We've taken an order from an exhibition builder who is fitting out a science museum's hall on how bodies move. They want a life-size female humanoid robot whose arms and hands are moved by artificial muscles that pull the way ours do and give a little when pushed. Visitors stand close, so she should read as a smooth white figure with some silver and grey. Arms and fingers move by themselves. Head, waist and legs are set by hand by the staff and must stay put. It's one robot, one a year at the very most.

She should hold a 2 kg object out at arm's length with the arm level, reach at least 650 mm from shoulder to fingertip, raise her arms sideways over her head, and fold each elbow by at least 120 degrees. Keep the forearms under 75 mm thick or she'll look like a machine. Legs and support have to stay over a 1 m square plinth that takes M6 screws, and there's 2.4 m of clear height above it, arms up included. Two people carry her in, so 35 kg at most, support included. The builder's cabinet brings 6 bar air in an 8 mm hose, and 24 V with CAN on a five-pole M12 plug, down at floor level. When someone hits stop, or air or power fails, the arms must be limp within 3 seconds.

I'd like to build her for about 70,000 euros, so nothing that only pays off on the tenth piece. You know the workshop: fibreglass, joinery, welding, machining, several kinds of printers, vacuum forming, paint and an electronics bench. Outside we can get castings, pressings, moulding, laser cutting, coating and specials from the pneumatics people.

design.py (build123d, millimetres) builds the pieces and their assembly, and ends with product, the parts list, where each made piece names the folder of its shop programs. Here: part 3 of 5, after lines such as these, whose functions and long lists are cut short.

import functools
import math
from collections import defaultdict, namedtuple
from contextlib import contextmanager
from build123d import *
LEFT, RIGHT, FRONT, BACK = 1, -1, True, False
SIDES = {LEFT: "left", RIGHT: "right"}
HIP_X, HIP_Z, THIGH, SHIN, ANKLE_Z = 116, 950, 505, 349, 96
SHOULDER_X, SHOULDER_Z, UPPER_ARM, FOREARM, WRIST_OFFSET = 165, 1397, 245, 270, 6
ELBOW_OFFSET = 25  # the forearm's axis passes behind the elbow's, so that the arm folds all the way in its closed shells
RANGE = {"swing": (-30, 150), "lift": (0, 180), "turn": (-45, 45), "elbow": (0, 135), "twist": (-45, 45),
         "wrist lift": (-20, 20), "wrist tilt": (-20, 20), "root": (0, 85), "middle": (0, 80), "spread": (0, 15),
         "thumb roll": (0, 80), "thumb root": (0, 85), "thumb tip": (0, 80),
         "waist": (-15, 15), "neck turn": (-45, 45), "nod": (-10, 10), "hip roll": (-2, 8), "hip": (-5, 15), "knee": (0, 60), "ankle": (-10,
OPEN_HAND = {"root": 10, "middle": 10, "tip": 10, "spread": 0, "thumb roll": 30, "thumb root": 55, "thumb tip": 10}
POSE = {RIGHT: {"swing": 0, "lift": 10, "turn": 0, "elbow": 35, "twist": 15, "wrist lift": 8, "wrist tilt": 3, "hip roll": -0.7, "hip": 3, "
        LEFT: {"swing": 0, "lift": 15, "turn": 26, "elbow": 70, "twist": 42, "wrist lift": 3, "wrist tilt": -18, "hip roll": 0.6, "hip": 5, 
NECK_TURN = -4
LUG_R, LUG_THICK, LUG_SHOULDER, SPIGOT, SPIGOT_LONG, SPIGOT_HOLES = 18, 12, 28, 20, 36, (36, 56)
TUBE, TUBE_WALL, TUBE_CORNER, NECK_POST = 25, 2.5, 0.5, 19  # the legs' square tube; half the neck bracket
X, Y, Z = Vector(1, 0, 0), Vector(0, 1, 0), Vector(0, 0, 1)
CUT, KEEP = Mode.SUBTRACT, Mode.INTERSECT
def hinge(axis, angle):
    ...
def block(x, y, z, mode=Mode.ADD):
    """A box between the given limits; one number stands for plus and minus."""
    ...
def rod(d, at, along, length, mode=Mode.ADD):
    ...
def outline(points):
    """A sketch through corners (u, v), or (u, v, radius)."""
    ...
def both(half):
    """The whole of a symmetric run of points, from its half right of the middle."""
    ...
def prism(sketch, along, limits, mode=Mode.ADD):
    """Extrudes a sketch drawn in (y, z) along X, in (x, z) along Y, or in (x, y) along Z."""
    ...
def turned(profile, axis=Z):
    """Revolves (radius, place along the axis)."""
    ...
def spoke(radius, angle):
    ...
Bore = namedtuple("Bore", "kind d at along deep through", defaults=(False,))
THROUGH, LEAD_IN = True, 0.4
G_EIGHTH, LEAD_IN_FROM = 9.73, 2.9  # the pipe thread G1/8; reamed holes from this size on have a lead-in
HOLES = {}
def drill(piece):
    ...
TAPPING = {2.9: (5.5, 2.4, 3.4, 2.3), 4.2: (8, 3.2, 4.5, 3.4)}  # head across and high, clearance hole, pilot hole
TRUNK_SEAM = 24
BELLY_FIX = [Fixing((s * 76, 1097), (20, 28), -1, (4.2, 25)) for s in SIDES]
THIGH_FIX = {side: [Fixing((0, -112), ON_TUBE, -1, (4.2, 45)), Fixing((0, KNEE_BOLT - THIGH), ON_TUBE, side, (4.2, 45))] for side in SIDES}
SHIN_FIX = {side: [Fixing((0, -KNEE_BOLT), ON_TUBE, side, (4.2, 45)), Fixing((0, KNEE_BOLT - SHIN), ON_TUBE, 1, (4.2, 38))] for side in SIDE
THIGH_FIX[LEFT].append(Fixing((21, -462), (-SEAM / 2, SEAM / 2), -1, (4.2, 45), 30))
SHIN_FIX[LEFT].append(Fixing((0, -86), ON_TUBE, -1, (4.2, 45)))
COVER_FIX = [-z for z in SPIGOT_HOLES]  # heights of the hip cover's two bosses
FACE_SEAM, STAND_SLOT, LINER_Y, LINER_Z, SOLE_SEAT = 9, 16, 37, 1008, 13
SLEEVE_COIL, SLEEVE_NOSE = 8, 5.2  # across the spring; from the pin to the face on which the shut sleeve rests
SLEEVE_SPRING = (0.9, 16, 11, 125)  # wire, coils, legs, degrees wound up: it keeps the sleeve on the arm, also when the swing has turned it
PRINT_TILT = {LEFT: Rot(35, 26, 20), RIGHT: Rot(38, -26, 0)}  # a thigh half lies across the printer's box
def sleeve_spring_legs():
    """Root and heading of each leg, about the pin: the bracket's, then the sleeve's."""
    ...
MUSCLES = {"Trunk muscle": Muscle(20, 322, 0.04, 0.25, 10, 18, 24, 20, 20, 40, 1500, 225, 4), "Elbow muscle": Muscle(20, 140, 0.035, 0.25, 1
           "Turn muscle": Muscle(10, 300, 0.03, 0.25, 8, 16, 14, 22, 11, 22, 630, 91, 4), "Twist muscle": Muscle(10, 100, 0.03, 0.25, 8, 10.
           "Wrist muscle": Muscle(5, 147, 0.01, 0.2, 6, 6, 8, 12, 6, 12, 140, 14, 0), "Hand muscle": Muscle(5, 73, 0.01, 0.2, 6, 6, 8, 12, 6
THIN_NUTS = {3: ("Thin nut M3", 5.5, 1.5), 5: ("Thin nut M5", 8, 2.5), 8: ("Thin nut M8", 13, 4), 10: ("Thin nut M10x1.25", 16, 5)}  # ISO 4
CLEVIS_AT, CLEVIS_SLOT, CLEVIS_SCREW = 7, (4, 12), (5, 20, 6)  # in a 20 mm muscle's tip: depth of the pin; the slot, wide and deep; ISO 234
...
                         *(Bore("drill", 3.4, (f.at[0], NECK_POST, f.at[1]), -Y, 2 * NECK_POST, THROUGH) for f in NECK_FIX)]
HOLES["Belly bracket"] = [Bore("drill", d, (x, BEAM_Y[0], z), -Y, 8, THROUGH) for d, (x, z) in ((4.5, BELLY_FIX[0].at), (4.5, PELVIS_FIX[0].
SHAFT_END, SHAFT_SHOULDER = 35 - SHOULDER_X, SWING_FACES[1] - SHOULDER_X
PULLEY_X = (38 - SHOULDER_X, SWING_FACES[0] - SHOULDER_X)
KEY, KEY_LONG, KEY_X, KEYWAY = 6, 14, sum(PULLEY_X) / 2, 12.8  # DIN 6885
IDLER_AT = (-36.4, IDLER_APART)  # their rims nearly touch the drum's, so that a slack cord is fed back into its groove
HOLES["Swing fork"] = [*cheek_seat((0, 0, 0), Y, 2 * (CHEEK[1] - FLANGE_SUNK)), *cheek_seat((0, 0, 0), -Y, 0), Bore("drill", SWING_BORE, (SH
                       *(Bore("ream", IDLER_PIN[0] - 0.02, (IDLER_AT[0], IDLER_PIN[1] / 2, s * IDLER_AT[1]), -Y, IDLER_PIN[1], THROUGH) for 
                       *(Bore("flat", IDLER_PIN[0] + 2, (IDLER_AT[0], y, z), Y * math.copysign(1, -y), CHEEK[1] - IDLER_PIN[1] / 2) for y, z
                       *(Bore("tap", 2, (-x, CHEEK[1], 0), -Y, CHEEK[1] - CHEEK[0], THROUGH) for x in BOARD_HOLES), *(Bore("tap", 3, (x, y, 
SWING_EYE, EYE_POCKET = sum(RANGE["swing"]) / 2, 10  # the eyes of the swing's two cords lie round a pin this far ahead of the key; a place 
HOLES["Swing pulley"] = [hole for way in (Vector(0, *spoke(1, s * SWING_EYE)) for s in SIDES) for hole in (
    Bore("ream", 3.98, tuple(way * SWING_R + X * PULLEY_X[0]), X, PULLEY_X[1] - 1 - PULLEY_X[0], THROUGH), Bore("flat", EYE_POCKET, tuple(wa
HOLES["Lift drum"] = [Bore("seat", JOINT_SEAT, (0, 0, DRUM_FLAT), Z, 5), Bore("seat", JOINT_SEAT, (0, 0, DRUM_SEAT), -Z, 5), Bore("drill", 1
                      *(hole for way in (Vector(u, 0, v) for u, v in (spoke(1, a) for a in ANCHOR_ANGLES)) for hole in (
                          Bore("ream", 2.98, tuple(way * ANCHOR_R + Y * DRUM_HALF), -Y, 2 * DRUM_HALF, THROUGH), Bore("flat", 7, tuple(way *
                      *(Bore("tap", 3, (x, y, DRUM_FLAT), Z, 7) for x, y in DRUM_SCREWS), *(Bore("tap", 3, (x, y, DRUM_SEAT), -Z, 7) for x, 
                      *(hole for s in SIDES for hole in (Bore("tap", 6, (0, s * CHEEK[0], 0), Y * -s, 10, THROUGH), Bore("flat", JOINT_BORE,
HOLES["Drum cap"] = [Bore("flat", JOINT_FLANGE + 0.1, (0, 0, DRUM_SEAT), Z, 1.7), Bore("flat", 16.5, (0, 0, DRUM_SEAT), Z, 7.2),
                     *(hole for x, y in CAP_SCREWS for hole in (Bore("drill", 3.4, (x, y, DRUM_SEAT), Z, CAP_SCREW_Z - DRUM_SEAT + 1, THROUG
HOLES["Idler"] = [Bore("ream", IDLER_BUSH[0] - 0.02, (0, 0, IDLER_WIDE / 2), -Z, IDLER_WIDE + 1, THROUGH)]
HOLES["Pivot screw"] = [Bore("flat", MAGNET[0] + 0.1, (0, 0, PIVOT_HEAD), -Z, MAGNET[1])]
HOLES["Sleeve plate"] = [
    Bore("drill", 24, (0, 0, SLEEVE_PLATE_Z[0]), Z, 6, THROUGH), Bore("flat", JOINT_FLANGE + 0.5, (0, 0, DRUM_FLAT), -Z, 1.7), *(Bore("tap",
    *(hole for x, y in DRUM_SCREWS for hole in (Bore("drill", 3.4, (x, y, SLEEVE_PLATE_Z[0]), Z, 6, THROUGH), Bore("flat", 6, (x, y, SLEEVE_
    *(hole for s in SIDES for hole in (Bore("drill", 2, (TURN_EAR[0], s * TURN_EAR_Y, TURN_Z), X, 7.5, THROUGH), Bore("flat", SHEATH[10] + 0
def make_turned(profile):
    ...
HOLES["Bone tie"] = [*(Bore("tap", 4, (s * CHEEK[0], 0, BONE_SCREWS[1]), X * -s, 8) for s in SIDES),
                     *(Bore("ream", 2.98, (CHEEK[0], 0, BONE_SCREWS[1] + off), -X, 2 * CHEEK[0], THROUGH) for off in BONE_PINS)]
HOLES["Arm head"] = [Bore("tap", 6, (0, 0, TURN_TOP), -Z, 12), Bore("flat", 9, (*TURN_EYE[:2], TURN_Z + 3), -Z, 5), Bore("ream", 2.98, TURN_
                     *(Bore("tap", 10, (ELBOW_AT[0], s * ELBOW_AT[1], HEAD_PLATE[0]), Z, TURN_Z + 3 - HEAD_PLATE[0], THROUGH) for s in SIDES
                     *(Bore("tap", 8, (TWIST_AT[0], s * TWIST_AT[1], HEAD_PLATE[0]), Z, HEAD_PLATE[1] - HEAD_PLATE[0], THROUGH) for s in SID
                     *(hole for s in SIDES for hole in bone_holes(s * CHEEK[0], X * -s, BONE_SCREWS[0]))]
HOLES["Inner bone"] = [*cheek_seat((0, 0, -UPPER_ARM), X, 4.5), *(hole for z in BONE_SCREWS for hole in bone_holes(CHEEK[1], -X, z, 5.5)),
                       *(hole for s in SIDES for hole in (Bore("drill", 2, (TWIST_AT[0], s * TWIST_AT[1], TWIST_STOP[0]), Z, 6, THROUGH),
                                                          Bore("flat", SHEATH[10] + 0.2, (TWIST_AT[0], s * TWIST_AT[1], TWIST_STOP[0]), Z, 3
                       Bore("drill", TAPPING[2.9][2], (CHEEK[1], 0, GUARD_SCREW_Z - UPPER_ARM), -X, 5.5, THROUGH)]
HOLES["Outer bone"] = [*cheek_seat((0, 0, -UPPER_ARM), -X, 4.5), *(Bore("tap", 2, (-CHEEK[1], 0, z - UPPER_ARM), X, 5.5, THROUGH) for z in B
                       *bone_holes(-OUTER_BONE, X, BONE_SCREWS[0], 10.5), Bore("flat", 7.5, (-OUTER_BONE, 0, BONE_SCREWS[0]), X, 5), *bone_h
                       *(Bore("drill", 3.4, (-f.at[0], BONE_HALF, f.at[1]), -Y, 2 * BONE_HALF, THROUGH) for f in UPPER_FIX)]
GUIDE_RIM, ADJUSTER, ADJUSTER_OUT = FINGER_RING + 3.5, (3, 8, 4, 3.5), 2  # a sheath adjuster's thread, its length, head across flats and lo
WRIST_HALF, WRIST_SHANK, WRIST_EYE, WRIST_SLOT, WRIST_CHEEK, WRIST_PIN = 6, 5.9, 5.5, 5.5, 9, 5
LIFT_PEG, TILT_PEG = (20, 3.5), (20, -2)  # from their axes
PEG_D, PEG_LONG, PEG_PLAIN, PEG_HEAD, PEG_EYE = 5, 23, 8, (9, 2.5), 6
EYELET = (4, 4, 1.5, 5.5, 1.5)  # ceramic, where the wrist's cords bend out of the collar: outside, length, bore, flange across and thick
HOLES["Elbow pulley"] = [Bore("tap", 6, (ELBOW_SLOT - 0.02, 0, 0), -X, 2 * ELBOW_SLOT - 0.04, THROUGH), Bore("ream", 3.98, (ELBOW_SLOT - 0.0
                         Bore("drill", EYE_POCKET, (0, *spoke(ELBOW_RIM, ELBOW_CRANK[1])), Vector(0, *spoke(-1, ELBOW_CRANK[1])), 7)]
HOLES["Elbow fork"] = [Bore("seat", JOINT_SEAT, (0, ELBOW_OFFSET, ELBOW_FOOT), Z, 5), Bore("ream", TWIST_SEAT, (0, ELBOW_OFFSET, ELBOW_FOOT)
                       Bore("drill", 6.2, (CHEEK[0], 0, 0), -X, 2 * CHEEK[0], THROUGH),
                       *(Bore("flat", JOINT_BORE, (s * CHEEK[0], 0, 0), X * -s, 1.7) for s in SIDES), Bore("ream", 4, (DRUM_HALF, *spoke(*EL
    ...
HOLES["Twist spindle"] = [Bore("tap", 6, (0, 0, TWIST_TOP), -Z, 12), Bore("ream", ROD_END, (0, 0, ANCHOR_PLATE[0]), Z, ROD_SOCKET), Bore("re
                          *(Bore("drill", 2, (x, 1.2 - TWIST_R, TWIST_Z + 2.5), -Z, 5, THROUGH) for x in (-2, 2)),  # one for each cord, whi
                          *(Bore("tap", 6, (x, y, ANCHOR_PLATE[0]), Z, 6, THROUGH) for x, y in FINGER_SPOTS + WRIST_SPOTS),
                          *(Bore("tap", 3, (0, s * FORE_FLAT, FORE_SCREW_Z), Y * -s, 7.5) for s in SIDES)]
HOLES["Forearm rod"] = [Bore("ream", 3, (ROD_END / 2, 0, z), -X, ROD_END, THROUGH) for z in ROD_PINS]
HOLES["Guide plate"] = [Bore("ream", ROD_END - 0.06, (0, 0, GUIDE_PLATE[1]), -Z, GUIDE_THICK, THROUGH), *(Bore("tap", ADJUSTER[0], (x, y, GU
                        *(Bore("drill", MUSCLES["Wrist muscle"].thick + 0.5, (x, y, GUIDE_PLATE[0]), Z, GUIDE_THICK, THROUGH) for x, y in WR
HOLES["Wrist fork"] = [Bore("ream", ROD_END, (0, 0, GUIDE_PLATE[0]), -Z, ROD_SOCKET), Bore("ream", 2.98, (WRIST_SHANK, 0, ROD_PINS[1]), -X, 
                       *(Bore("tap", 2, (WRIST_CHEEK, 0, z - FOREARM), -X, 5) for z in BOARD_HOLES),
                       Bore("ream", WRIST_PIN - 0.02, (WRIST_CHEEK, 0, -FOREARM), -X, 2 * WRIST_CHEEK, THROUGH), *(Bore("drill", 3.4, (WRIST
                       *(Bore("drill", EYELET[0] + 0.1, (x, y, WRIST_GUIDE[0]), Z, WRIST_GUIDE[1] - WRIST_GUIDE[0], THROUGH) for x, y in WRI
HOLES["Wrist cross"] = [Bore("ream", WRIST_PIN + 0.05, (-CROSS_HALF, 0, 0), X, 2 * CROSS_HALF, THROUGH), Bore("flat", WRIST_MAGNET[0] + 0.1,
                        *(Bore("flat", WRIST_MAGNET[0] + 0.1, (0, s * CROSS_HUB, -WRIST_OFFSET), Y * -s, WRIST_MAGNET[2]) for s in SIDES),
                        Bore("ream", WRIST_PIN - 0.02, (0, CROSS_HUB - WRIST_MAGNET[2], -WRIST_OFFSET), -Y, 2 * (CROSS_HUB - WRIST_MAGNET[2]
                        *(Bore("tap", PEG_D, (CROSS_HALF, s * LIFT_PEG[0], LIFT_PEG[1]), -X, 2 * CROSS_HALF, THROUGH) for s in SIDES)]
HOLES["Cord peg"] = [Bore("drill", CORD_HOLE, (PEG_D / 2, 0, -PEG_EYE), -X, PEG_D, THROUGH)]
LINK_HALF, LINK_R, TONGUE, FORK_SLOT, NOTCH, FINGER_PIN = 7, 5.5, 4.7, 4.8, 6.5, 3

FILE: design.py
LINK_WAIST, TAPER = 3.5, 1  # half a link between its joints; a finger's last joint is narrower by so much on each side
POCKET, POCKET_HALF, POCKET_FLOOR = 10, 2.6, -4.2  # for the spring and the cord
# Each cord comes in its sheath to the link before its joint, so that the joints don't pull on each other; it is knotted behind a hole in the next link's side.
CORD_X, CORD_Y, KNOT_Z, GROOVE_FLOOR, GROOVE_HALF = 0.8, 2.6, -8, 4.8, 2.1
HEEL = NOTCH - 0.05  # a fork's square back corner meets the next link's shoulder, and keeps the finger from bending backward
FIRST, MIDDLE, TIP, KNUCKLE, ROOT = 44, 28, 26, 26, 26
FINGERS = {"index": (-25.5, -72), "middle": (-8.5, -102), "ring": (8.5, -98), "little": (25.5, -88)}  # the first pin of each
THUMB, THUMB_SLANT = (-37.5, -28), 60  # its root leans toward the fingers, so that the rolled thumb closes against them
THUMB_ROOT = Pos(THUMB[0], 0, THUMB[1]) * hinge(Y, THUMB_SLANT)
ROOT_SCREWS, INDEX_SCREWS = [(-4.5, 17), (4.5, 17)], [(-3.5, 14.5), (-3.5, 22)]
PALM_PLATE, BACK_PLATE, PALM_POSTS, PALM_BOARD_SCREWS = 1.5, 3, [(21, -18)], [(-8.5, -52), (8.5, -52)]
RAY_HALF, RAY_ROOTS = 3.2, (-50, -57, -50)  # the gaps between the rays end at a cross bar, over which they go on as windows
PALM_WINDOWS = [[(-21.5, -44), (-11.7, -44), (-8, -27), (-17, -29)], [(-5.3, -47), (5.3, -47), (4, -27), (-3, -27)], [(11.7, -44), (22.3, -44), (21.5, -24), (9, -24)]]
PALM_SCREWS = [*((x + u, z + v) for name, (x, z) in FINGERS.items() if name != "index" for u, v in ROOT_SCREWS),
               *((FINGERS["index"][0] - u, FINGERS["index"][1] + v) for u, v in INDEX_SCREWS), *(tuple((THUMB_ROOT * Pos(u, 0, v)).position)[::2] for u, v in ROOT_SCREWS), *PALM_POSTS]
FINGER_MAGNET = RING_MAGNETS["Finger magnet"]
TONGUE_HOLES = [Bore("drill", FINGER_PIN + 0.1, (TONGUE, 0, 0), -X, 2 * TONGUE, THROUGH), Bore("flat", FINGER_MAGNET[0] + 0.1, (TONGUE, 0, 0), -X, FINGER_MAGNET[2])]


def knot_hole(half):
    return Bore("drill", CORD_HOLE, (-half, CORD_Y, KNOT_Z), X, half - 2, THROUGH)


def sheath_stop(x, y, top, bottom, socket):
    """A sheath's socket from above, and its cord's hole from below."""
    return [Bore("flat", SHEATH[5] + 0.1, (x, y, top), -Z, socket), Bore("drill", CORD_HOLE, (x, y, bottom - 1), Z, top - socket - bottom + 1.5, THROUGH)]


for name, length, wide in (("First link", FIRST, LINK_HALF), ("Middle link", MIDDLE, LINK_HALF - TAPER)):
    HOLES[name] = [*TONGUE_HOLES, Bore("ream", FINGER_PIN - 0.02, (wide, 0, -length), -X, 2 * wide, THROUGH)]
FIRST_SOCKET, KNUCKLE_SOCKET, ROOT_SOCKET, KNUCKLE_Y = 16, 5.5, 8, 0.8

# A sheath that crosses a joint lies in an open channel as far as the mouth of its socket, and the palm's plates end short of the pins. In a fist it bends on a radius of 12,
# at the thumb's roll of 7, and its spare length slides back into the palm.
FIRST_MOUTH, KNUCKLE_MOUTH, CHANNEL_HALF, PALM_EDGE = 18, 12, 1.6, 12.5
HOLES["First link"] += [knot_hole(LINK_HALF), *sheath_stop(CORD_X, CORD_Y, 1 - POCKET, POCKET - FIRST, FIRST_SOCKET), *(Bore("tap", 2, (0, -LINK_R, z - FIRST), Y, 4.6) for z in BOARD_HOLES)]
HOLES["Middle link"] += [Bore("drill", 2, (CORD_X, CORD_Y, POCKET - MIDDLE - 1), Z, MIDDLE - 2 * POCKET + 2, THROUGH)]
HOLES["Thumb tip"] = [*TONGUE_HOLES, knot_hole(LINK_HALF)]
HOLES["Fingertip"] = [TONGUE_HOLES[0]._replace(at=(TONGUE - TAPER, 0, 0), deep=2 * (TONGUE - TAPER)), knot_hole(LINK_HALF - TAPER)]
HOLES["Knuckle"] = [*TONGUE_HOLES, TONGUE_HOLES[1]._replace(at=(-TONGUE, 0, 0), along=X), knot_hole(LINK_R),
                    Bore("ream", FINGER_PIN - 0.02, (0, LINK_HALF, -KNUCKLE), -Y, 2 * LINK_HALF, THROUGH), *sheath_stop(0, KNUCKLE_Y, 1 - POCKET, POCKET - KNUCKLE, KNUCKLE_SOCKET)]
ROOT_HOLES = [Bore("ream", FINGER_PIN - 0.02, (LINK_HALF, 0, 0), -X, 2 * LINK_HALF, THROUGH), *sheath_stop(CORD_X, CORD_Y, ROOT, POCKET, ROOT_SOCKET)]
HOLES["Finger root"] = [*ROOT_HOLES, *(Bore("drill", 2.7, (x, LINK_HALF, z), -Y, 2 * LINK_HALF, THROUGH) for x, z in ROOT_SCREWS)]
HOLES["Index root"] = [*ROOT_HOLES, *(Bore("drill", 2.7, (LINK_HALF, y, z), -X, 2 * LINK_HALF, THROUGH) for y, z in INDEX_SCREWS)]
HOLES["Back plate"] = [Bore("ream", WRIST_PIN + 0.05, (0, 0, BACK_PLATE), -Z, BACK_PLATE, THROUGH), *(Bore("tap", 2.5, (x, z, BACK_PLATE), -Z, BACK_PLATE, THROUGH) for x, z in PALM_SCREWS),
                       *(Bore("tap", 2, (x, z, BACK_PLATE), -Z, BACK_PLATE, THROUGH) for x, z in [*PALM_BOARD_SCREWS, *((0, -z) for z in BOARD_HOLES)]),
                       *(Bore("tap", PEG_D, (s * TILT_PEG[0], TILT_PEG[1], BACK_PLATE), -Z, BACK_PLATE, THROUGH) for s in SIDES)]
HOLES["Palm plate"] = [Bore("ream", WRIST_PIN + 0.05, (0, 0, PALM_PLATE), -Z, PALM_PLATE, THROUGH), *(Bore("drill", 2.7, (x, z, PALM_PLATE), -Z, PALM_PLATE, THROUGH) for x, z in PALM_SCREWS),
                       *(Bore("drill", PEG_D + 0.1, (s * TILT_PEG[0], TILT_PEG[1], PALM_PLATE), -Z, PALM_PLATE, THROUGH) for s in SIDES)]


def slot_outline(half, start, end, radius):
    """Open at start, with round corners at end."""
    return outline(both([(half, start), (half, end, radius)]))


def tongue(less=0):
    """Narrows a link's upper end, and opens the pocket for its spring and cord."""
    for s in SIDES:
        block((s * (TONGUE - less), s * 10), 10, (-NOTCH, 10), CUT)
    prism(slot_outline(POCKET_HALF, 10, -POCKET, 2), Y, (POCKET_FLOOR, 10), CUT)


def channel(x, y, mouth):
    prism(Pos(x, 0) * slot_outline(CHANNEL_HALF, 3 - POCKET, -mouth, CHANNEL_HALF - 0.01), Y, (y - SHEATH[5] / 2 - 0.2, 10), CUT)


def fork(at, less=0):
    """The slot and pocket that take the next link, at the place of its pin."""
    return [at * Solid.extrude(Plane.XZ.offset(-y) * face.face(), Y * 30) for face, y in ((slot_outline(FORK_SLOT - less, -10, NOTCH, 1.6), -15), (slot_outline(POCKET_HALF, -10, POCKET, 2), POCKET_FLOOR))]


def heeled(z, way=1):
    """The end of a link whose pin is at this height: round toward the way it closes, square behind."""
    return [(way * LINK_R, z - HEEL, LINK_R), (-way * LINK_R, z - HEEL)][::way]


def make_link(name, length, less=0):
    """Waisted like a bone. less: its fork is so much narrower."""
    wide = LINK_HALF - less
    waist = {"First link": [(LINK_HALF, -NOTCH - 3), (LINK_WAIST, -15, 8), (LINK_WAIST, 15 - length, 8)], "Middle link": [(LINK_HALF, -NOTCH - 1.5), (LINK_WAIST - 0.4, -length / 2, 5)]}[name]
    with BuildPart() as link:
        prism(outline([*both([(LINK_R, LINK_R, LINK_R - 0.01)]), *heeled(-length)]), X, LINK_HALF)
        prism(outline(both([(LINK_HALF, 10), *waist, (wide, NOTCH + 1 - length, 4), (wide, -length - 10)])), Y, 10, KEEP)
        tongue()
        if name == "First link":
            channel(CORD_X, CORD_Y, FIRST_MOUTH)
        add(fork(Pos(0, 0, -length), less), mode=CUT)
        drill(name)
    return link.part


def make_fingertip(name, less=0):
    with BuildPart() as link:
        prism(outline([(-LINK_R, LINK_R, LINK_R - 0.01), (LINK_R, LINK_R, LINK_R - 0.01), (LINK_R, -12, 8), (2.8, -TIP, 2.5), (-2.2, -TIP, 2.5), (-LINK_R, -12, 8)]), X, LINK_HALF)
        prism(outline(both([(LINK_HALF - less, 10), (LINK_HALF - less, -NOTCH - 3), (LINK_WAIST, -15, 8), (2.5, -TIP - 0.1)])), Y, 10, KEEP)
        tongue(less)
        drill(name)
    return link.part


def make_knuckle(side):
    """Two crossed pins: it spreads the index finger, and rolls the thumb."""
    with BuildPart() as link:
        block(LINK_R, LINK_HALF, (-KNUCKLE - HEEL, -NOTCH))
        prism(outline(both([(LINK_R, LINK_R, LINK_R - 0.01), (LINK_R, -NOTCH)])), X, TONGUE)
        prism(outline([*both([(LINK_R, 10)]), *heeled(-KNUCKLE, side)]), Y, 10, KEEP)
        tongue()
        channel(0, KNUCKLE_Y, KNUCKLE_MOUTH)
        add(fork(Pos(0, 0, -KNUCKLE) * hinge(Z, -90 * side)), mode=CUT)
        drill("Knuckle")
    return link.part


def make_root(name):
    with BuildPart() as root:
        flank = [(LINK_HALF, ROOT), (LINK_HALF, NOTCH + 1.5), (LINK_R, NOTCH)]
        prism(outline([*both(flank), *heeled(0)]), X, LINK_HALF)
        block(GROOVE_HALF, (GROOVE_FLOOR, 10), (0, ROOT), CUT)  # for the sheaths of the joints further out
        add(fork(Location()), mode=CUT)
        drill(name)
    return root.part


def make_palm(name, thick):
    """An open frame with a ray to each finger. Flat: x across the palm, y along it. Turned over, it serves the right hand."""
    (_, z0), *rays = ((x, z + (8 if name == "index" else PALM_EDGE)) for name, (x, z) in FINGERS.items())
    heel, pad = TILT_PEG[0] + 5.5, LINK_HALF + 0.5
    edge = [(0, 6, 8), (-heel, 3, 5), (-30, -14, 6), (-30, -21, 2), (-25.5, -30, 3), (-25.5, z0, 3), (-18.5, z0, 3), (-18.5, RAY_ROOTS[0], 3)]
    for (x, z), before, after in zip(rays, RAY_ROOTS, [*RAY_ROOTS[1:], None]):
        flank = [(RAY_HALF, z + 12, 3), (pad, z + 7.5, 2), (pad, z, 2)]
        edge += [(x - RAY_HALF, before, 3), *((x - u, *v) for u, *v in flank), *((x + u, *v) for u, *v in reversed(flank)), (x + RAY_HALF, after, 3) if after else (x + RAY_HALF, -30, 20)]
    with BuildPart() as plate:
        prism(outline([*edge, (heel, 3, 5)]), Z, (0, thick))
        for window in PALM_WINDOWS:
            prism(outline([(x, z, 2.8) for x, z in window]), Z, (0, thick), CUT)
        drill(name)
    return plate.part


# ---------------------------------------------------------------- boards, bare
CONTROL_BOARD, CONTROL_SCREWS, CONTROL_THICK = (58, 84), [(x, y) for x in (-3, 23) for y in (-37, 37)], 1.6
ANGLE_BOARD = ((-4, 24.5), 5)  # along it from the chip, and half across
# The middles of the sockets.
ANGLE_PLUG = (7.5, -2)
PLUGS = {"bus in": (-20, 35), "bus out": (-20, 26), "sensors": (-20, -35), "valves": (24, 0)}
PALM_PLUGS = {"wrist": (0, -44), "thumb": (-23, -38), "index": (-26, -85), "middle": (-8.5, -90), "ring": (8.5, -87), "little": (25.5, -77), "wrist lift": (17.5, -60), "wrist tilt": (-18, -57)}
PALM_BOARD = [(-41.5, -23), (-33, -23), (-13, -39), (9, -39), (14, -50), (23, -56), (30, -70), (30, -93), (21, -93), (21, -72), (16, -66), (13, -66), (13, -91), (14.5, -93), (14.5, -103), (2.5, -103),
              (2.5, -93), (4, -91), (4, -76), (-4, -76), (-4, -95), (-2.5, -97), (-2.5, -107), (-14.5, -107), (-14.5, -97), (-13, -95), (-13, -64), (-17, -64), (-21, -69), (-21, -103), (-34.5, -103),
              (-34.5, -93), (-30.5, -89), (-30.5, -66), (-23, -53), (-15, -50), (-18, -45), (-28, -42), (-41.5, -33)]  # a ray to each root


def make_angle_board():
    (x0, x1), y = ANGLE_BOARD
    with BuildPart() as board:
        block((x0, x1), y, (0, BOARD_THICK))
        for x in BOARD_HOLES:
            rod(2.2, (x, 0, 0), Z, BOARD_THICK, CUT)
    return board.part


def make_palm_board(side):
    """On the back of the hand, x across it as seen from the back."""
    with BuildPart() as board:
        prism(outline([(side * x, y) for x, y in PALM_BOARD]), Z, (0, BOARD_THICK))
        for x, y in PALM_BOARD_SCREWS:
            rod(2.2, (side * x, y, 0), Z, BOARD_THICK, CUT)
    return board.part


def make_control_board():
    with BuildPart() as board:
        block(CONTROL_BOARD[0] / 2, CONTROL_BOARD[1] / 2, (0, CONTROL_THICK))
        for x, y in CONTROL_SCREWS:
            rod(3.2, (x, y, 0), Z, CONTROL_THICK, CUT)
    return board.part


# ---------------------------------------------------------------- bought parts
HEADS = {"ISO4762": {2: (3.8, 2, 1.5), 2.5: (4.5, 2.5, 2), 3: (5.5, 3, 2.5), 4: (7, 4, 3), 5: (8.5, 5, 4), 6: (10, 6, 5), 8: (13, 8, 6)},  # across, high, key
         "ISO7380": {2.5: (4.7, 1.4, 1.5), 3: (5.7, 1.65, 2), 4: (7.6, 2.2, 2.5), 6: (10.5, 3.3, 4), 8: (14, 4.4, 5)}}
NUTS = {4: (7, 3.2, 5), 8: (13, 6.8, 9.2)}  # across flats, hexagon high, high in all
HAND_TERMINAL, BODY_TERMINAL = (40, 84, 90), (60, 45, 150)
TERMINAL_TOP, BOARD_LIFT = (sum(TERMINAL_SCREWS) + BODY_TERMINAL[2]) / 2, 3
HOOD_AT, HOOD_HIGH, CLIP_SCREW = (HAND_TERMINAL[0] / 2 + 4.5, 34), 12, (-4, HAND_TERMINAL[1] / 2, -36)  # a hand terminal's outlets open downward, in two hoods; the clip on its back
SPRING_D, SPRING_WIDE, SPRING_LEG = 8, 4.9, 8
# The joint's angle as drawn, wire, coils, and the angle at which the spring is free: 20 N mm or more open each joint, against 13 of a finger's weight.
# The spread's is wound up further, since it lifts the knuckle too.
# In a fist they bear 46 N mm, which is 1,480 MPa: 0.62 of the wire's strength.
FINGER_SPRINGS = {"Finger spring": (OPEN_HAND["root"], 0.7, 6, -65), "Tip spring": (OPEN_HAND["tip"], 0.75, 5.5, -42), "Spread spring": (OPEN_HAND["spread"], 0.7, 6, -100),
                  "Roll spring": (OPEN_HAND["thumb roll"], 0.7, 6, -65), "Thumb spring": (OPEN_HAND["thumb root"], 0.7, 6, -65)}


def leg_at(spring):
    """Where a finger spring's leg lies in its pocket: x, y."""
    wire = FINGER_SPRINGS[spring][1]
    return (SPRING_WIDE - wire) / 2, POCKET_FLOOR + wire / 2


def hexagon(across, low, high, mode):
    with BuildSketch() as sketch:
        RegularPolygon(across / 2, 6, major_radius=False)
    prism(sketch.sketch, Z, (low, high), mode)


def make_screw(standard, d, length):
    with BuildPart() as screw:
        if standard == "TAPPING":
            across, high = TAPPING[d][:2]
            turned([(0, -length), (0.1 * d, -length), (d / 2, 0.8 * d - length), (d / 2, 0), (across / 2, 0), (across / 2, 0.55 * high), (across / 3, high), (0, high)])
            for x, y in ((0.3, across / 4), (across / 4, 0.3)):
                block(x, y, (high / 2, high), CUT)
        elif standard == "ISO10642":
            turned([(0, -length), (0.39 * d, -length), (d / 2, 0.11 * d - length), (d / 2, -0.62 * d), (1.12 * d, 0), (0, 0)])
            hexagon(HEADS["ISO7380"][d][2], -0.44 * d, 0, CUT)
        elif standard == "ISO2342":
            turned([(0, -length), (0.4 * d, -length), (d / 2, 0.1 * d - length), (d / 2, 0), (0, 0)])
            block(0.08 * d, d, (-0.3 * d, 0), CUT)
        elif standard == "ISO4026":
            turned([(0, -length), (0.4 * d, -length), (d / 2, 0.1 * d - length), (d / 2, 0), (0, 0)])
            hexagon(d / 2, -0.6 * d, 0, CUT)
        else:
            across, high, key = HEADS[standard][d]
            crown = [(across / 2, 0.9 * high), (0.45 * across, high)] if standard == "ISO4762" else [(across / 2, 0.15 * high), (0.44 * across, 0.45 * high), (0.34 * across, 0.78 * high), (0.22 * across, high)]
            turned([(0, -length), (0.39 * d, -length), (d / 2, 0.11 * d - length), (d / 2, 0), (across / 2, 0), *crown, (0, high)])
            hexagon(key, 0.45 * high, high, CUT)
    return screw.part


def make_lock_nut(d):
    across, high, tall = NUTS[d]
    with BuildPart() as nut:
        hexagon(across, 0, high, Mode.ADD)
        turned([(0, high), (0.47 * across, high), (0.4 * across, tall), (0, tall)])
        rod(d, (0, 0, 0), Z, tall, CUT)
    return nut.part


def make_thin_nut(d):
    _, across, high = THIN_NUTS[d]
    with BuildPart() as nut:
        turned([(d / 2, 0), (across / 2, 0), (0.6 * across, 0.08 * across), (0.6 * across, high - 0.08 * across), (across / 2, high), (d / 2, high)])
        hexagon(across, 0, high, KEEP)
    return nut.part


def make_sheath_adjuster():
    """A hollow screw, with the sheath's socket in its head."""
    d, length, across, high = ADJUSTER
    with BuildPart() as adjuster:
        hexagon(across, 0, high, Mode.ADD)
        rod(d, (0, 0, 0), -Z, length)
        rod(SHEATH[5] + 0.1, (0, 0, high), -Z, high - 1, CUT)
        rod(CORD_HOLE, (0, 0, high), -Z, high + length, CUT)
    return adjuster.part


def make_pin(d, length, edge):
    return make_turned([(0, 0), (d / 2 - edge, 0), (d / 2, edge), (d / 2, length - edge), (d / 2 - edge, length), (0, length)])


def make_bearing_ring(name, ring):
    """The flange's face lies on z = 0, the bearing under it."""
    bore, outside, wide, flange, thick, race = BEARINGS[name]
    if ring == "inner":
        return make_turned([(bore / 2, -wide), (race / 2, -wide), (race / 2, 0), (bore / 2, 0)])
    face = [(flange / 2, SNAP_RING - thick), (outside / 2, SNAP_RING - thick), (outside / 2, 0)] if name == "Swing bearing" else [(flange / 2, 0)]
    return make_turned([(race / 2 + 0.1, 0.2 - wide), (outside / 2 - 1.2, 0.2 - wide), (outside / 2 - 1.2, -wide), (outside / 2, -wide), (outside / 2, -thick), (flange / 2, -thick), *face,
                        (outside / 2 - 1.2, 0), (outside / 2 - 1.2, -0.2), (race / 2 + 0.1, -0.2)])


def make_muscle_cap(name):
    """The fixed end, with its stud below z = 0 and a push-in port toward +x; the smallest has M3 in its stud instead"""
    m = MUSCLES[name]
    with BuildPart() as cap:
        turned([(0, -m.stud_long), (m.stud / 2, -m.stud_long), (m.stud / 2, 0), (m.cap / 2 - 0.5, 0), (m.cap / 2, 0.5), (m.cap / 2, m.cap_long), (m.thin / 2 + 0.1, m.cap_long), (m.thin / 2 + 0.1, m.cap_long + 5), (0, m.cap_long + 5)])
        if m.bore > 5:
            rod(8, (0, 0, m.cap_long / 2), X, m.cap / 2 + PORT_OUT)
            rod(4.1, (-1, 0, m.cap_long / 2), X, m.cap, CUT)
        else:
            rod(3, (0, 0, -m.stud_long), Z, 4, CUT)
        rod(m.stud / 3, (0, 0, m.cap_long + 5), -Z, 5 + (m.cap_long / 2 if m.bore > 5 else m.cap_long + m.stud_long), CUT)
    return cap.part


def make_barb_elbow():
    """It seals on z = 0; its body swivels."""
    out, _, high = BARB_AT
    with BuildPart() as elbow:
        turned([(0, -BARB_THREAD), (1.5, -BARB_THREAD), (1.5, 0), (2.5, 0), (2.5, high + 2), (0, high + 2)])
        rod(1.6, (0, 0, high), X, out)
        rod(0.9, (0, 0, high), X, out, CUT)
        rod(1.2, (0, 0, -BARB_THREAD), Z, BARB_THREAD + high + 0.6, CUT)
    return elbow.part


def shortest(m):
    return m.length / (1 + m.stretch) * (1 - m.share)


def make_muscle_hose(name):
    """Fully swollen, at its shortest. The length by which it can shorten belongs to the moving end, and is drawn sliding into it"""
    m = MUSCLES[name]
    low, high, r = m.cap_long, m.cap_long + shortest(m), m.thin / 2
    with BuildPart() as hose:
        with BuildSketch(Plane.XZ):
            with BuildLine():
                Spline((r + 0.7, low), (m.thick / 2, low + m.thick), tangents=((0.45, 1), (0, 1)))
                Line((m.thick / 2, low + m.thick), (m.thick / 2, high - m.thick))
                Spline((m.thick / 2, high - m.thick), (r + 0.7, high), tangents=((0, 1), (-0.45, 1)))
                Polyline((r + 0.7, high), (r + 0.1, high), (r + 0.1, low), (r + 0.7, low))
            make_face()
        revolve(axis=Axis.Z)
    return hose.part


def make_muscle_end(name):
    """The moving end, with its tip at z = 0. The largest have a clevis, whose screw lies along X; the others a hole for the cord, and a cross hole for its knot."""
    m = MUSCLES[name]
    long = m.cap_long + m.length - shortest(m) + 3
    with BuildPart() as end:
        turned([(0, -long), (m.thin / 2, -long), (m.thin / 2, -m.cap_long), (m.cap / 2, -m.cap_long), (m.cap / 2, -m.cap / 4), (m.cap / 4, 0), (0, 0)])
        if m.bore == 20:
            block(CLEVIS_SLOT[0] / 2, m.cap, (-CLEVIS_SLOT[1], 0), CUT)
            rod(CLEVIS_SCREW[0], (-m.cap, 0, -CLEVIS_AT), X, 2 * m.cap, CUT)
        else:
            rod(CORD[m.bore] + 0.4, (0, 0, 0), -Z, m.cap / 2, CUT)
            rod(m.cap / 2 - 1, (-m.cap, 0, -m.cap / 2), X, 2 * m.cap, CUT)
    return end.part


def make_finger_spring(name):
    """A torsion spring on its arbor; its legs lie on the floors of the two links' pockets."""
    (angle, wire, _, _), (x, floor) = FINGER_SPRINGS[name], leg_at(name)
    with BuildPart() as spring:
        rod(SPRING_D, (-SPRING_WIDE / 2, 0, 0), X, SPRING_WIDE)
        rod(SPRING_D - 2 * wire, (-SPRING_WIDE / 2, 0, 0), X, SPRING_WIDE, CUT)
        for s, turn in ((1, 0), (-1, angle)):
            root_, tip = ((hinge(X, turn) * Pos(s * (x - 0.05), y, z)).position for y, z in (((wire - SPRING_D) / 2 - 0.05, 0), (floor, s * SPRING_LEG)))
            rod(wire, root_, tip - root_, SPRING_LEG)
    return spring.part


def make_sleeve_spring():
    wire, coils, leg, _ = SLEEVE_SPRING
    wide = (coils + 1) * wire
    with BuildPart() as spring:
        rod(SLEEVE_COIL, (0, -wide / 2, 0), Y, wide)
        rod(SLEEVE_COIL - 2 * wire, (0, -wide / 2, 0), Y, wide, CUT)
        for root, way in sleeve_spring_legs():
            rod(wire, root, way, leg)
    return spring.part


def make_eyelet():
    """Its flange lies under z = 0, and its bore opens through it like a trumpet."""
    outside, long, bore, flange, thick = EYELET
    return make_turned([(bore / 2, -thick, 1.9), (flange / 2, -thick), (flange / 2, 0), (outside / 2, 0), (outside / 2, long), (bore / 2, long, 0.8)])


def make_key():
    with BuildPart() as key:
        with BuildSketch():
            SlotOverall(KEY_LONG, KEY)
        extrude(amount=KEY)
    return key.part


def make_circlip():
    with BuildPart() as ring:
        with BuildSketch():
            with Locations((0, 0.5)):
                Circle(11.6)
            with Locations((-3.8, -11), (3.8, -11)):
                Circle(2.3)
                Circle(1, mode=CUT)
            Circle(9.5, mode=CUT)
            Rectangle(3.6, 15, align=(Align.CENTER, Align.MAX), mode=CUT)
        extrude(amount=1.2)
    return ring.part


# A valve terminal has two 2/2 valves for each muscle, one to fill and one to vent it, and a non-return valve from the muscle back to the supply. Its board lies on the face toward -y.
def terminal_board(size):
    """The board's place on a terminal that hangs from z = 0."""
    return Pos(-10, -size[1] / 2 - BOARD_LIFT, -47) * Rot(90, 0, 0)


HOLES["Hand valve terminal"] = [*(Bore("tap", 4, (0, y, 0), -Z, 8) for y in HAND_TERMINAL_SCREWS), Bore("tap", 5, CLIP_SCREW, -Y, 12),
                                *(Bore("tap", 3, tuple((terminal_board(HAND_TERMINAL) * Pos(x, y, -BOARD_LIFT)).position), Y, 7) for x, y in CONTROL_SCREWS)]
BODY_BOARD = Pos(0, -BODY_TERMINAL[1] / 2 - BOARD_LIFT, -50) * Rot(90, 0, 0)
HOLES["Body valve terminal"] = [*(Bore("tap", 5, (0, BODY_TERMINAL[1] / 2, z - TERMINAL_TOP), -Y, 11) for z in TERMINAL_SCREWS),
                                *(Bore("tap", 3, tuple((BODY_BOARD * Pos(x, y, -BOARD_LIFT)).position), Y, 7) for x, y in CONTROL_SCREWS)]

def make_valve_terminal(name, size, valves):
    x, y, z = size
    with BuildPart() as terminal:
        block(x / 2, y / 2, (-z, 0))
        for k in range(1, valves):  # the valves stand in a row on each side of the manifold
            for s in SIDES:
                block((s * (x / 2 - 1.5), s * x / 2), y / 2 - 8, (-z * k / valves - 0.5, -z * k / valves + 0.5), CUT)
        for s in SIDES if size == HAND_TERMINAL else ():
            block((x / 2 - 2, HOOD_AT[0] + 4.5), (s * (HOOD_AT[1] - 5), s * (HOOD_AT[1] + 5)), (-HOOD_HIGH, 0))
            rod(7.4, (HOOD_AT[0], s * HOOD_AT[1], -HOOD_HIGH), Z, 6, CUT)
        drill(name)
    return terminal.part


# The P-clip that holds the lines to each arm.
CLIP_D = 12  # diameter of the cable, pipe or hose that it holds
CLIP_W = 12  # width of the steel band
CLIP_T = 0.8  # thickness of the band
CLIP_LINER = 1.5  # thickness of the rubber under the band
CLIP_BEND = 1.5  # inner radius of the upper leg's bend
CLIP_HOLE = 5.3  # screw hole
CLIP_HX = 13.5  # from the bundle's axis to the screw
CLIP_END = 19.5  # from the bundle's axis to the legs' end
CLIP_RUN = 5.93  # straight rubber on the lower leg
CLIP_ARC = 289  # how far the rubber goes round the loop
CLIP_WIDE = 14.4  # width over the rubber


def make_clip_band():
    r, b = CLIP_D / 2 + CLIP_LINER + CLIP_T / 2, CLIP_BEND + CLIP_T / 2  # to the middle of the band: the loop, the upper leg's bend
    zl, zu = r + CLIP_T / 2, 1.5 * CLIP_T + 0.2
    fall = math.asin((zl - zu - b) / (r + b))
    xb = (r + b) * math.cos(fall)
    deg = math.degrees(fall)
    with BuildPart() as band:
        with BuildLine(Plane.XZ) as path:
            Line((CLIP_END, CLIP_T / 2), (0, CLIP_T / 2))
            CenterArc((0, zl), r, -90, -270 - deg)
            CenterArc((xb, zu + b), b, 180 - deg, 90 + deg)
            Line((xb, zu), (CLIP_END, zu))
        with BuildSketch(Plane(origin=(CLIP_END, 0, CLIP_T / 2), x_dir=(0, 1, 0), z_dir=(-1, 0, 0))):
            Rectangle(CLIP_W, CLIP_T)
        sweep(path=path.line)
        with Locations((CLIP_HX, 0)):
            Cylinder(CLIP_HOLE / 2, 10, mode=Mode.SUBTRACT)
        fillet(band.edges().filter_by(Axis.Z).group_by(Axis.X)[-1], 0.4 * CLIP_W)  # the legs' rounded ends
    return band.part


def make_clip_liner():
    r = CLIP_D / 2 + CLIP_LINER  # the band's inside
    zl = r + CLIP_T
    with BuildPart() as liner:
        with BuildSketch(Plane.YZ) as channel:  # a channel that grips the band's edges
            with Locations((0, (CLIP_T + CLIP_LINER - 0.8) / 2)):
                Rectangle(CLIP_WIDE, CLIP_T + CLIP_LINER + 0.8)
            with Locations((0, CLIP_T / 2)):
                Rectangle(CLIP_W + 0.1, CLIP_T + 0.1, mode=Mode.SUBTRACT)
            with Locations((0, -0.5)):
                Rectangle(CLIP_W - 4, 1.2, mode=Mode.SUBTRACT)
        extrude(amount=CLIP_RUN)
        revolve(channel.sketch, axis=Axis((0, 0, zl), (0, 1, 0)), revolution_arc=CLIP_ARC)
        split(bisect_by=Plane.XY)  # the screw presses the lips flat on the face below
    return liner.part


DISTRIBUTOR = ((-18, 18), (42, BEAM_Y[1]), (HIP_Z - BEAM_HALF - 18, HIP_Z - BEAM_HALF))


def make_distributor():
    with BuildPart() as distributor:
        block(*DISTRIBUTOR)
        for x, y in DISTRIBUTOR_SCREWS:
            rod(4.5, (x, y, DISTRIBUTOR[2][0]), Z, 18, CUT)
    return distributor.part


def make_grommet(bore):
    """In the stand's tube, whose wall lies on z = 0."""
    return make_turned([(bore / 2, -1.5), (11, -1.5), (11, 0), (10, 0), (10, STAND_WALL), (11, STAND_WALL), (11, STAND_WALL + 1.5), (bore / 2, STAND_WALL + 1.5)])


AIR_ELBOW_AT = (23.5, 0, 15)  # the mouth of either push-in elbow


def make_air_inlet():
    """An elbow with a one-way throttle, whose slotted screw stands on top. It is drawn open, as for air that comes in."""
    top = AIR_ELBOW_AT[2] + 7.5
    with BuildPart() as inlet:
        add(make_air_elbow())
        rod(6, (0, 0, top - 1), Z, 6)
        block(0.5, 4, (top + 3.5, top + 6), CUT)
    return inlet.part


def make_air_elbow():
    out, _, high = AIR_ELBOW_AT
    with BuildPart() as elbow:
        turned([(0, -6), (G_EIGHTH / 2, -6), (G_EIGHTH / 2, 0), (6, 0), (6, 5), (7.5, 5), (7.5, high + 7.5, 3), (0, high + 7.5)])
        hexagon(13, 0, 5, Mode.ADD)
        rod(14, (0, 0, high), X, out - 2.5)
        rod(12, (0, 0, high), X, out)
        rod(8.2, (out, 0, high), -X, 18.5, CUT)
        rod(5.6, (0, 0, high), X, out, CUT)
        rod(5.6, (0, 0, -6), Z, high + 9, CUT)
    return elbow.part


def make_supply_socket():
    with BuildPart() as socket:
        hexagon(15, 0, 4, Mode.ADD)
        rod(12, (0, 0, -6), Z, 6)
        rod(14, (0, 0, 4), Z, 10)
        rod(9, (0, 0, 3), Z, 11, CUT)
        rod(6, (0, 0, -6), Z, 2, CUT)
    return socket.part


# ---------------------------------------------------------------- where each link stands
def links(side):
    """The frames of one arm and one leg. Each has z up along the hanging limb and its origin on the limb's upper joint."""
    pose, at = POSE[side], {}
    at["swing"] = Pos(side * SHOULDER_X, 0, SHOULDER_Z) * hinge(-X, pose["swing"])
    at["lift"] = at["swing"] * hinge(Y * -side, pose["lift"])
    at["turn"] = at["lift"] * hinge(Z * -side, pose["turn"])
    at["elbow"] = at["turn"] * Pos(0, 0, -UPPER_ARM) * hinge(-X, pose["elbow"])
    at["fork"] = at["elbow"] * Pos(0, ELBOW_OFFSET, 0)
    at["twist"] = at["fork"] * hinge(Z * -side, pose["twist"])
    at["forearm"] = at["twist"] * hinge(Z, 90 * side)  # from here on: x across the palm, the palm toward +y
    at["wrist lift"] = at["forearm"] * Pos(0, 0, -FOREARM) * hinge(X, pose["wrist lift"])
    at["wrist tilt"] = at["wrist lift"] * Pos(0, 0, -WRIST_OFFSET) * hinge(Y * side, pose["wrist tilt"])
    at["hip roll"] = Pos(side * HIP_X, 0, HIP_Z) * hinge(Y * -side, pose["hip roll"])
    at["hip"] = at["hip roll"] * hinge(-X, pose["hip"])
    at["knee"] = at["hip"] * Pos(0, 0, -THIGH) * hinge(X, pose["knee"])
    at["ankle"] = at["knee"] * Pos(0, 0, -SHIN) * hinge(-X, pose["ankle"])
    return at


AT = {side: links(side) for side in SIDES}
TURNED_HEAD = hinge(Z, NECK_TURN)


# ---------------------------------------------------------------- the copies, in the order in which they go together
PLACES, BODIES, STEPS = defaultdict(list), defaultdict(list, {"pelvis": []}), [[]]
JOINS, JOINTS, COUPLES, FOLLOWERS, DRIVES, SPRINGS, CABLES, TOOLS, ON_FLOOR = ([] for _ in range(9))
WORLD = Location()


def point(frame, at):
    return [round(v, 3) for v in (frame * Pos(Vector(at))).position]


def heading(frame, way):
    return [round(v, 5) for v in (frame * Pos(Vector(way).normalized())).position - frame.position]


def stood(at, way, x=None):
    """The place of a piece whose z points along way."""
    return Plane(at, x_dir=x, z_dir=way).location


def copy(piece, body, at):
    PLACES[piece].append(at)
    BODIES[body].append(f"{piece}-{len(PLACES[piece])}")
    return BODIES[body][-1]


def step(names, frame, way, travel):
    """way: where they come from, or several moves from their place outward."""
    if isinstance(way, list):
        STEPS[-1].append({"put": names, "path": [[round(Vector(move).length * v, 3) for v in heading(frame, move)] for move in way]})
    else:
        STEPS[-1].append({"put": names, "from": heading(frame, way), "travel": travel} if way else {"put": names})


def put(piece, body, frame, way=None, travel=60, at=WORLD, join=None):
    """One step: a copy at each place in that frame. join: (the copy it is joined to, how)."""
    names = [copy(piece, body, frame * place) for place in (at if isinstance(at, list) else [at])]
    step(names, frame, way, travel)
    JOINS.extend([name, *join] for name in names if join)
    return names[0]


def screws(piece, body, frame, spots, way, join=None):
    """Screws, pins or nuts that go straight in from way."""
    long = float(piece.rpartition("x")[2]) if "x" in piece and piece[-1].isdigit() else 10
    return put(piece, body, frame, way, long + (90 if piece.startswith("Shell") else 4), [stood(spot, way) for spot in spots], join)


@contextmanager
def aside(name, frame, way, travel):
    STEPS.append([])
    yield
    group = STEPS.pop()
    STEPS[-1].append({"group": name, "steps": group})
    step(["@" + name], frame, way, travel)


def joint(name, on, frame, axis, limits, now, at=(0, 0, 0), kind="hinge", **more):
    JOINTS.append({"name": name, "type": kind, "on": on, "moves": name, "at": point(frame, at), "axis": heading(frame, axis), "range": [round(v - now, 3) for v in limits], **more})


def via(body, frame, at, way=None):
    """A point of a cable; without a way, it heads on between its neighbours."""
    return [body, point(frame, at), way and heading(frame, way)]


def cable(d, finish, points):
    spots = [Vector(at) for _, at, _ in points]
    legs = [(b - a).normalized() for a, b in zip(spots, spots[1:])]
    ways = [heading(WORLD, a + b) for a, b in zip([legs[0], *legs], [*legs, legs[-1]])]
    CABLES.append({"d": d, "finish": finish, "through": [[body, at, way or even] for (body, at, way), even in zip(points, ways)]})


def bearing(name, outer_body, inner_body, frame, at, way, travel=20):
    rings = [copy(f"{name} {ring} ring", body, frame * stood(at, way)) for ring, body in (("outer", outer_body), ("inner", inner_body))]
    step(rings, frame, way, travel)
    return rings


def angle_board(body, frame, at, up, along, lift=0):
    """The chip stands over at; the board runs along, on spacers if it is lifted. Gives the last points of its lead."""
    place = frame * stood(at, up, along)
    if lift:
        put("Spacer M2x5", body, place, Z, 8, [Pos(x, 0, 0) for x in BOARD_HOLES])
    put("Angle board", body, place, Z, 8, Pos(0, 0, lift))
    screws("Cap screw M2x10" if lift else "Cap screw M2x5", body, place, [(x, 0, lift + BOARD_THICK) for x in BOARD_HOLES], Z)
    x, y = ANGLE_PLUG
    return [via(body, place, (x, y - out, lift + BOARD_THICK + 1.5), way) for out, way in ((6, None), (2, Y))]


def shell_screws(body, frame, fixings, side=LEFT):
    for way, (d, length) in dict.fromkeys((f.way, f.screw) for f in fixings):
        screws(f"Shell screw {d}x{length}", body, frame, [(side * f.at[0], f.frame[way > 0] + way * f.seat, f.at[1]) for f in fixings if (f.way, f.screw) == (way, (d, length))], Y * way)


def shell(names, body, frame, fixings, side=LEFT, at=WORLD, travel=150):
    """Front and back half of a shell, and their screws."""
    halves = [put(name, body, frame, way, travel, at) for name, way in zip(names, (-Y, Y))]
    shell_screws(body, frame, fixings, side)
    return halves


Pull = namedtuple("Pull", "body tip cap place")


def muscle(kind, name, on, frame, at, way, port, drives, rate, limits, now, comes, clevis=None, stretched=True):
    """A muscle whose stud is screwed into a plate at at, and the slide of its moving end. rate: mm that it shortens for each degree of the joint that it drives.
    clevis: the side from which its clevis screw goes in. Not stretched: its cord is longer by the pre-stretch."""
    m, seat, axis = MUSCLES[kind], frame * stood(at, way, port), drives.partition(" ")[2]
    free, out = m.length / (1 + m.stretch), THIN_NUTS[m.stud][2] + m.take_up if m.take_up else 0
    place, short = seat * Pos(0, 0, out), rate * (now - limits[rate < 0])
    tip = 2 * m.cap_long + (m.length if stretched else free) - short
    end = frame * stood(at, way, clevis or port) * Pos(0, 0, out + tip)
    with aside(name, frame, comes, m.stud_long):
        parts = [copy(f"{kind} cap", on, place), copy(f"{kind} hose", on, place), copy(f"{kind} end", name, end)]
        step(parts, frame, None, 0)
        if m.take_up:
            put(THIN_NUTS[m.stud][0], on, seat, -Z, m.stud_long)
    if clevis:
        put("Clevis screw", name, end, X, m.cap, stood((CLEVIS_SCREW[1] / 2, 0, -CLEVIS_AT), X))
    JOINS.append([*parts[:2], "crimp"])
    stroke = abs(rate) * (limits[1] - limits[0])
    joint(name, on, place, -Z, (0, stroke), short, (0, 0, tip), "slide")
    COUPLES.append({"follows": name, "drive": drives, "ratio": round(rate, 5), "cable": True})
    if not any(d["joint"] == drives for d in DRIVES):
        # Peak: at no contraction, less the cord's losses. Rated: what is left at the weak end of a crank's stroke; on a plain pulley, with the limb level or at mid range.
        first, _, last = CRANKS.get(axis, [math.degrees(abs(rate))] * 3)
        drawn = stroke if axis in CRANKS else abs(rate) * ((90 if limits[1] > 100 else sum(limits) / 2) - limits[0])
        pull, contraction = m.pull / 1000 * (1 - LOSSES.get(axis, 0.2)), max(drawn / free - m.stretch, 0)
        DRIVES.append({"joint": drives, "by": parts[1:], "rated": round(pull * last * (1 - contraction / m.share), 2), "peak": round(pull * first, 2), "speed": {20: 90, 10: 150, 5: 240}[m.bore]})
    return Pull(name, via(name, place, (0, 0, tip - (CLEVIS_AT - CLEVIS_SCREW[0] / 2 if clevis else 0)), None if clevis else Z), parts[0], place)


def cord(pull, bore, points, sheathed=None, d=None):
    """A muscle's cord; between two of its points it runs in a sheath."""
    cable(d or CORD[bore], "white plastic", [pull.tip, *points])
    if sheathed:
        cable(SHEATH[bore], "black plastic", points[sheathed[0]:sheathed[1] + 1])


def idler(body, place, holder, way, travel):
    """Its dry bush turns on a dowel that comes in from the place's -z."""
    with aside(f"idler {len(PLACES['Idler']) + 1}", place, way, 24):
        put("Idler bush", body, place, Z, 10, Pos(0, 0, -IDLER_WIDE / 2), (put("Idler", body, place), "press"))
    put("Dowel 6x20", body, place, -Z, travel, Pos(0, 0, -IDLER_PIN[1] / 2), (holder, "press"))


def wrap(body, frame, radius, start, end, plane):
    """Points of a cord on a pulley, from one angle to another; plane turns (u, v) into a point."""
    count, sense = math.ceil(abs(end - start) / 50), math.copysign(90, end - start)
    angles = [start + (end - start) * k / count for k in range(1, count + 1)]
    return [via(body, frame, plane(*spoke(radius, a)), Vector(plane(*spoke(1, a + sense))) - Vector(plane(0, 0))) for a in angles]


def pin_lug(body, frame, way, at):
    """A pin lug with its stop pin, built aside."""
    with aside(f"{body} lug", frame, way, 70):
        lug = put("Pin lug", body, frame * at)
        put("Dowel 6x16", body, frame * at, -X, 20, stood((LUG_GAP + LUG_THICK - 1, 0, -STOP_R), -X), (lug, "press"))
        if body.endswith(("hip roll", "neck turn")):
            put("Dowel 5x10", body, frame * at, Z, 12, Pos(-SWIVEL_R, 0, LUG_SHOULDER - FLANGE), (lug, "press"))
    return lug


def friction_washer(body, lug_frame):
    return put("Friction washer", body, lug_frame, -X, 10, stood((-LUG_GAP, 0, 0), X))


def pivot_bolt(body, lug_frame):
    screws("Button screw M8x35", body, lug_frame, [(LUG_GAP + LUG_THICK, 0, 0)], X)
    screws("Lock nut M8", body, lug_frame, [(-LUG_GAP - LUG_THICK, 0, 0)], -X)


def tube_bolt(body, frame, z, seat=0):
    screws("Cap screw M4x35", body, frame, [(0, TUBE / 2 + seat, z)], Y)
    screws("Lock nut M4", body, frame, [(0, -TUBE / 2, z)], -Y)


def control_board(body, place):
    put("Spacer M3x3", body, place, Z, 8, [Pos(x, y, -BOARD_LIFT) for x, y in CONTROL_SCREWS])
    put("Control board", body, place, Z, 10)
    screws("Cap screw M3x10", body, place, [(x, y, CONTROL_THICK) for x, y in CONTROL_SCREWS], Z)


def outward(side):
    """Turns a piece that is drawn for the left side to the right."""
    return hinge(Z, 0 if side == LEFT else 180)


HANGING = hinge(Y, 180)  # a slotted lug under a pin lug: its blade then lies toward -x
SOCKETS = {}  # where hoses and wires end


def build_stand():
    tip = Pos(0, STAND_TIP, STAND_TUBE / 2)
    feet = [put("Stand foot", "pelvis", WORLD, way, 40, tip * at) for way, at in ((None, hinge(Z, 45)), (-X, hinge(Z, 135) * hinge(X, 180)))]
    JOINS.append([*feet, "weld"])  # MAG, like all of the stand's seams
    ON_FLOOR.extend(feet)
    with aside("post", WORLD, Z, 40):
        post_ = put("Stand post", "pelvis", WORLD)
        plate = put("Post plate", "pelvis", WORLD, -Z, 20, join=(post_, "weld"))
        arm = put("Stand arm", "pelvis", WORLD, -Y, 40, join=(post_, "weld"))
        put("End plate", "pelvis", WORLD, -Y, 20, join=(arm, "weld"))
    JOINS.extend([plate, foot, "weld"] for foot in feet)
    spots = [(tip * hinge(Z, 90 + 45 * s) * Pos(hole.at[0], s * -hole.at[1], STAND_TUBE / 2)).position for s in SIDES for hole in HOLES["Stand foot"]]
    put("Floor screw", "pelvis", WORLD, Z, STAND_TUBE + 12, [Pos(spot) for spot in spots])
    ON_FLOOR.extend(BODIES["pelvis"][-len(spots):])
    put("Grommet", "pelvis", WORLD, -Z, 10, Pos(0, ARM_OUTLET, HIP_Z - STAND_TUBE / 2), (arm, "snap"))
    with aside("inlet", WORLD, Y, 30):
        put("Inlet block", "pelvis", WORLD)
        put("Air elbow", "pelvis", WORLD, -Y, 10, stood((0, POST_BACK, POST_PORTS[0]), -Y, Z))
        for piece, z in zip(("Air inlet", "Supply socket"), POST_PORTS):
            put(piece, "pelvis", WORLD, Y, 15, stood((0, POST_BACK + INLET_THICK, z), Y, X))
    screws("Cap screw M4x16", "pelvis", WORLD, [(0, POST_BACK + INLET_THICK, z) for z in INLET_SCREWS], Y)
    put("Blanking plug", "pelvis", WORLD, Y, 10, stood((0, POST_BACK, HIP_Z), -Y), (post_, "snap"))


def build_pelvis():
    beam = put("Pelvis beam", "pelvis", WORLD, -Y, 40)
    screws("Cap screw M6x16", "pelvis", WORLD, [(x, ARM_END, z) for x, z in END_SCREWS], Y)
    put("Dowel 4x16", "pelvis", WORLD, Z, 15, Pos(0, -WAIST_STOP_R, BEAM_TOP - 10), (beam, "press"))
    for side in SIDES:
        put("Belly bracket", "pelvis", WORLD, -Y, 20, Pos(0, TRUNK_SEAM, 0) * outward(side) * Pos(0, -TRUNK_SEAM, 0))
        screws("Cap screw M5x16", "pelvis", WORLD, [(side * x, BELLY_FIX[0].frame[0], z) for x, z in BRACKET_SCREWS], -Y)
    put("Distributor", "pelvis", WORLD, -Z, 20)
    screws("Cap screw M4x25", "pelvis", WORLD, [(x, y, DISTRIBUTOR[2][0]) for x, y in DISTRIBUTOR_SCREWS], -Z)
    put("Thrust washer", "pelvis", WORLD, Z, 10, Pos(0, 0, BEAM_TOP))

def build_leg(side):
    at, pose, word = AT[side], POSE[side], SIDES[side]
    roll, hip, knee, ankle = (f"{word} {name}" for name in ("hip roll", "hip", "knee", "ankle"))
    lying = hinge(X, -90) * hinge(Z, 0 if side == RIGHT else 180)  # the hip's pin lug: its spigot points back, its swivel pin outward
    top = at["hip roll"] * lying
    lug = pin_lug(roll, at["hip roll"], -Y, lying)
    lock = screws("Set screw M6x12", "pelvis", WORLD, [(side * (HIP_X + GROOVE_D / 2 + 12), GROOVE_AT, HIP_Z)], X * side)
    joint(roll, "pelvis", Pos(side * HIP_X, 0, HIP_Z), Y * -side, RANGE["hip roll"], pose["hip roll"], holds_by=[lock, lug])
    washer = friction_washer(roll, top)
    with aside(f"{word} thigh", at["hip"], X * side, 8):
        put("Thigh tube", hip, at["hip"])
        pin_lug(hip, at["hip"], -Z, Pos(0, 0, -THIGH))
        tube_bolt(hip, at["hip"], SPIGOT_HOLES[0] - THIGH)
        put(f"Hip cover {word}", hip, at["hip"], Z, 120)
        slotted = put("Hip lug", hip, at["hip"], Z, 150, outward(-side) * HANGING)
        for z in COVER_FIX:
            tube_bolt(hip, at["hip"], z, 4)
        block_at = at["hip"] * Pos(side * (TUBE + BODY_TERMINAL[1]) / 2, 0, TERMINAL_TOP) * hinge(Z, 90 * side)
        put("Body valve terminal", hip, block_at, -Y, 20)
        screws("Cap screw M5x35", hip, at["hip"], [(-side * TUBE / 2, 0, z) for z in TERMINAL_SCREWS], X * -side)
        control_board(hip, block_at * BODY_BOARD)
        SOCKETS[side, "body terminal"] = block_at
    pivot_bolt(roll, top)
    joint(hip, roll, at["hip"], -X, RANGE["hip"], pose["hip"], holds_by=[washer, slotted])
    low = at["hip"] * Pos(0, 0, -THIGH)
    washer = friction_washer(hip, low)
    with aside(f"{word} shin", at["knee"], -X, 8):
        put("Shin tube", knee, at["knee"])
        slotted = put("Knee lug", knee, at["knee"], Z, 50, HANGING)
        tube_bolt(knee, at["knee"], -SPIGOT_HOLES[0])
        pin_lug(knee, at["knee"], -Z, Pos(0, 0, -SHIN))
        tube_bolt(knee, at["knee"], SPIGOT_HOLES[0] - SHIN)
    pivot_bolt(hip, low)
    joint(knee, hip, at["knee"], X, RANGE["knee"], pose["knee"], holds_by=[washer, slotted])
    low = at["knee"] * Pos(0, 0, -SHIN)
    washer = friction_washer(knee, low)
    slotted = put("Ankle lug", ankle, at["ankle"], -X, 40, HANGING)
    pivot_bolt(knee, low)
    shell([f"Thigh {part} {word}" for part in ("front", "back")], hip, at["hip"], THIGH_FIX[side], at=PRINT_TILT[side].inverse())
    shell([f"Shin {part} {word}" for part in ("front", "back")], knee, at["knee"], SHIN_FIX[side])
    with aside(f"{word} foot", at["ankle"], -Z, 90):
        sole = put(f"Sole {word}", ankle, at["ankle"])
        put(f"Shoe {word}", ankle, at["ankle"], Z, 110, join=(sole, "glue"))
    put(f"Heel cup {word}", ankle, at["ankle"], Y, 110, join=(sole, "glue"))
    screws("Shell screw 4.2x38", ankle, at["ankle"], [(0, SOLE_SEAT, -z) for z in SPIGOT_HOLES], Y)
    joint(ankle, knee, at["ankle"], -X, RANGE["ankle"], pose["ankle"], holds_by=[washer, slotted])


def build_shoulder(side):
    """Housing, shaft, pulley and fork of the swing."""
    swing, frame = f"{SIDES[side]} swing", AT[side]["swing"] * outward(side)
    with aside(f"{swing} unit", WORLD, Z, 70):
        fork_ = put("Swing fork", swing, frame)
        for s in SIDES:
            idler(swing, frame * stood((IDLER_AT[0], 0, s * IDLER_AT[1]), -Y, Z), fork_, X * s, 40)
        rings = [copy(f"Swing bearing {ring} ring", body, frame * stood((SHAFT_SHOULDER, 0, 0), X)) for ring, body in (("outer", "waist"), ("inner", swing))]
        step(rings, frame, -X, 75)
        put("Swing magnet", swing, frame, -X, 55, stood((HOUSING_MID - SHOULDER_X - RING_MAGNETS["Swing magnet"][2] / 2, 0, 0), X), (fork_, "glue"))
        housing = put("Swing housing", "waist", outward(side), -X, 75)
        more = bearing("Swing bearing", "waist", swing, frame, (PULLEY_X[1], 0, 0), -X, 35)
        JOINS.extend(pair for outer, inner in (rings, more) for pair in ([outer, housing, "press"], [inner, fork_, "press"]))
        put("Key", swing, frame, Z, 10, Pos(KEY_X, 0, SWING_SHAFT / 2 - 3.5))
        with aside(f"{swing} pulley", frame, -X, 30):
            pulley = put("Swing pulley", swing, frame, at=hinge(X, 90))
            put("Dowel 4x16", swing, frame, -X, 20, stood((PULLEY_X[0] + 0.25, *spoke(SWING_R, 90 + side * SWING_EYE)), X), (pulley, "press"))
        put("Circlip", swing, frame, -X, 8, stood((PULLEY_X[0] - 1.2, 0, 0), X), (fork_, "snap"))
        SOCKETS[side, "swing"] = angle_board("waist", outward(side), (HOUSING_MID, HOUSING_Y, SHOULDER_Z), Y, -Z)
    screws("Cap screw M5x12", "waist", outward(side), [(x, y, SHOULDER_PLATE_Z + 5.5) for x, y in HOUSING_SCREWS], -Z)
    clear = {"after": {"left turn": -POSE[LEFT]["turn"]}} if side == LEFT else {}
    joint(swing, "waist", AT[side]["swing"], -X, RANGE["swing"], POSE[side]["swing"], **clear)
    return fork_
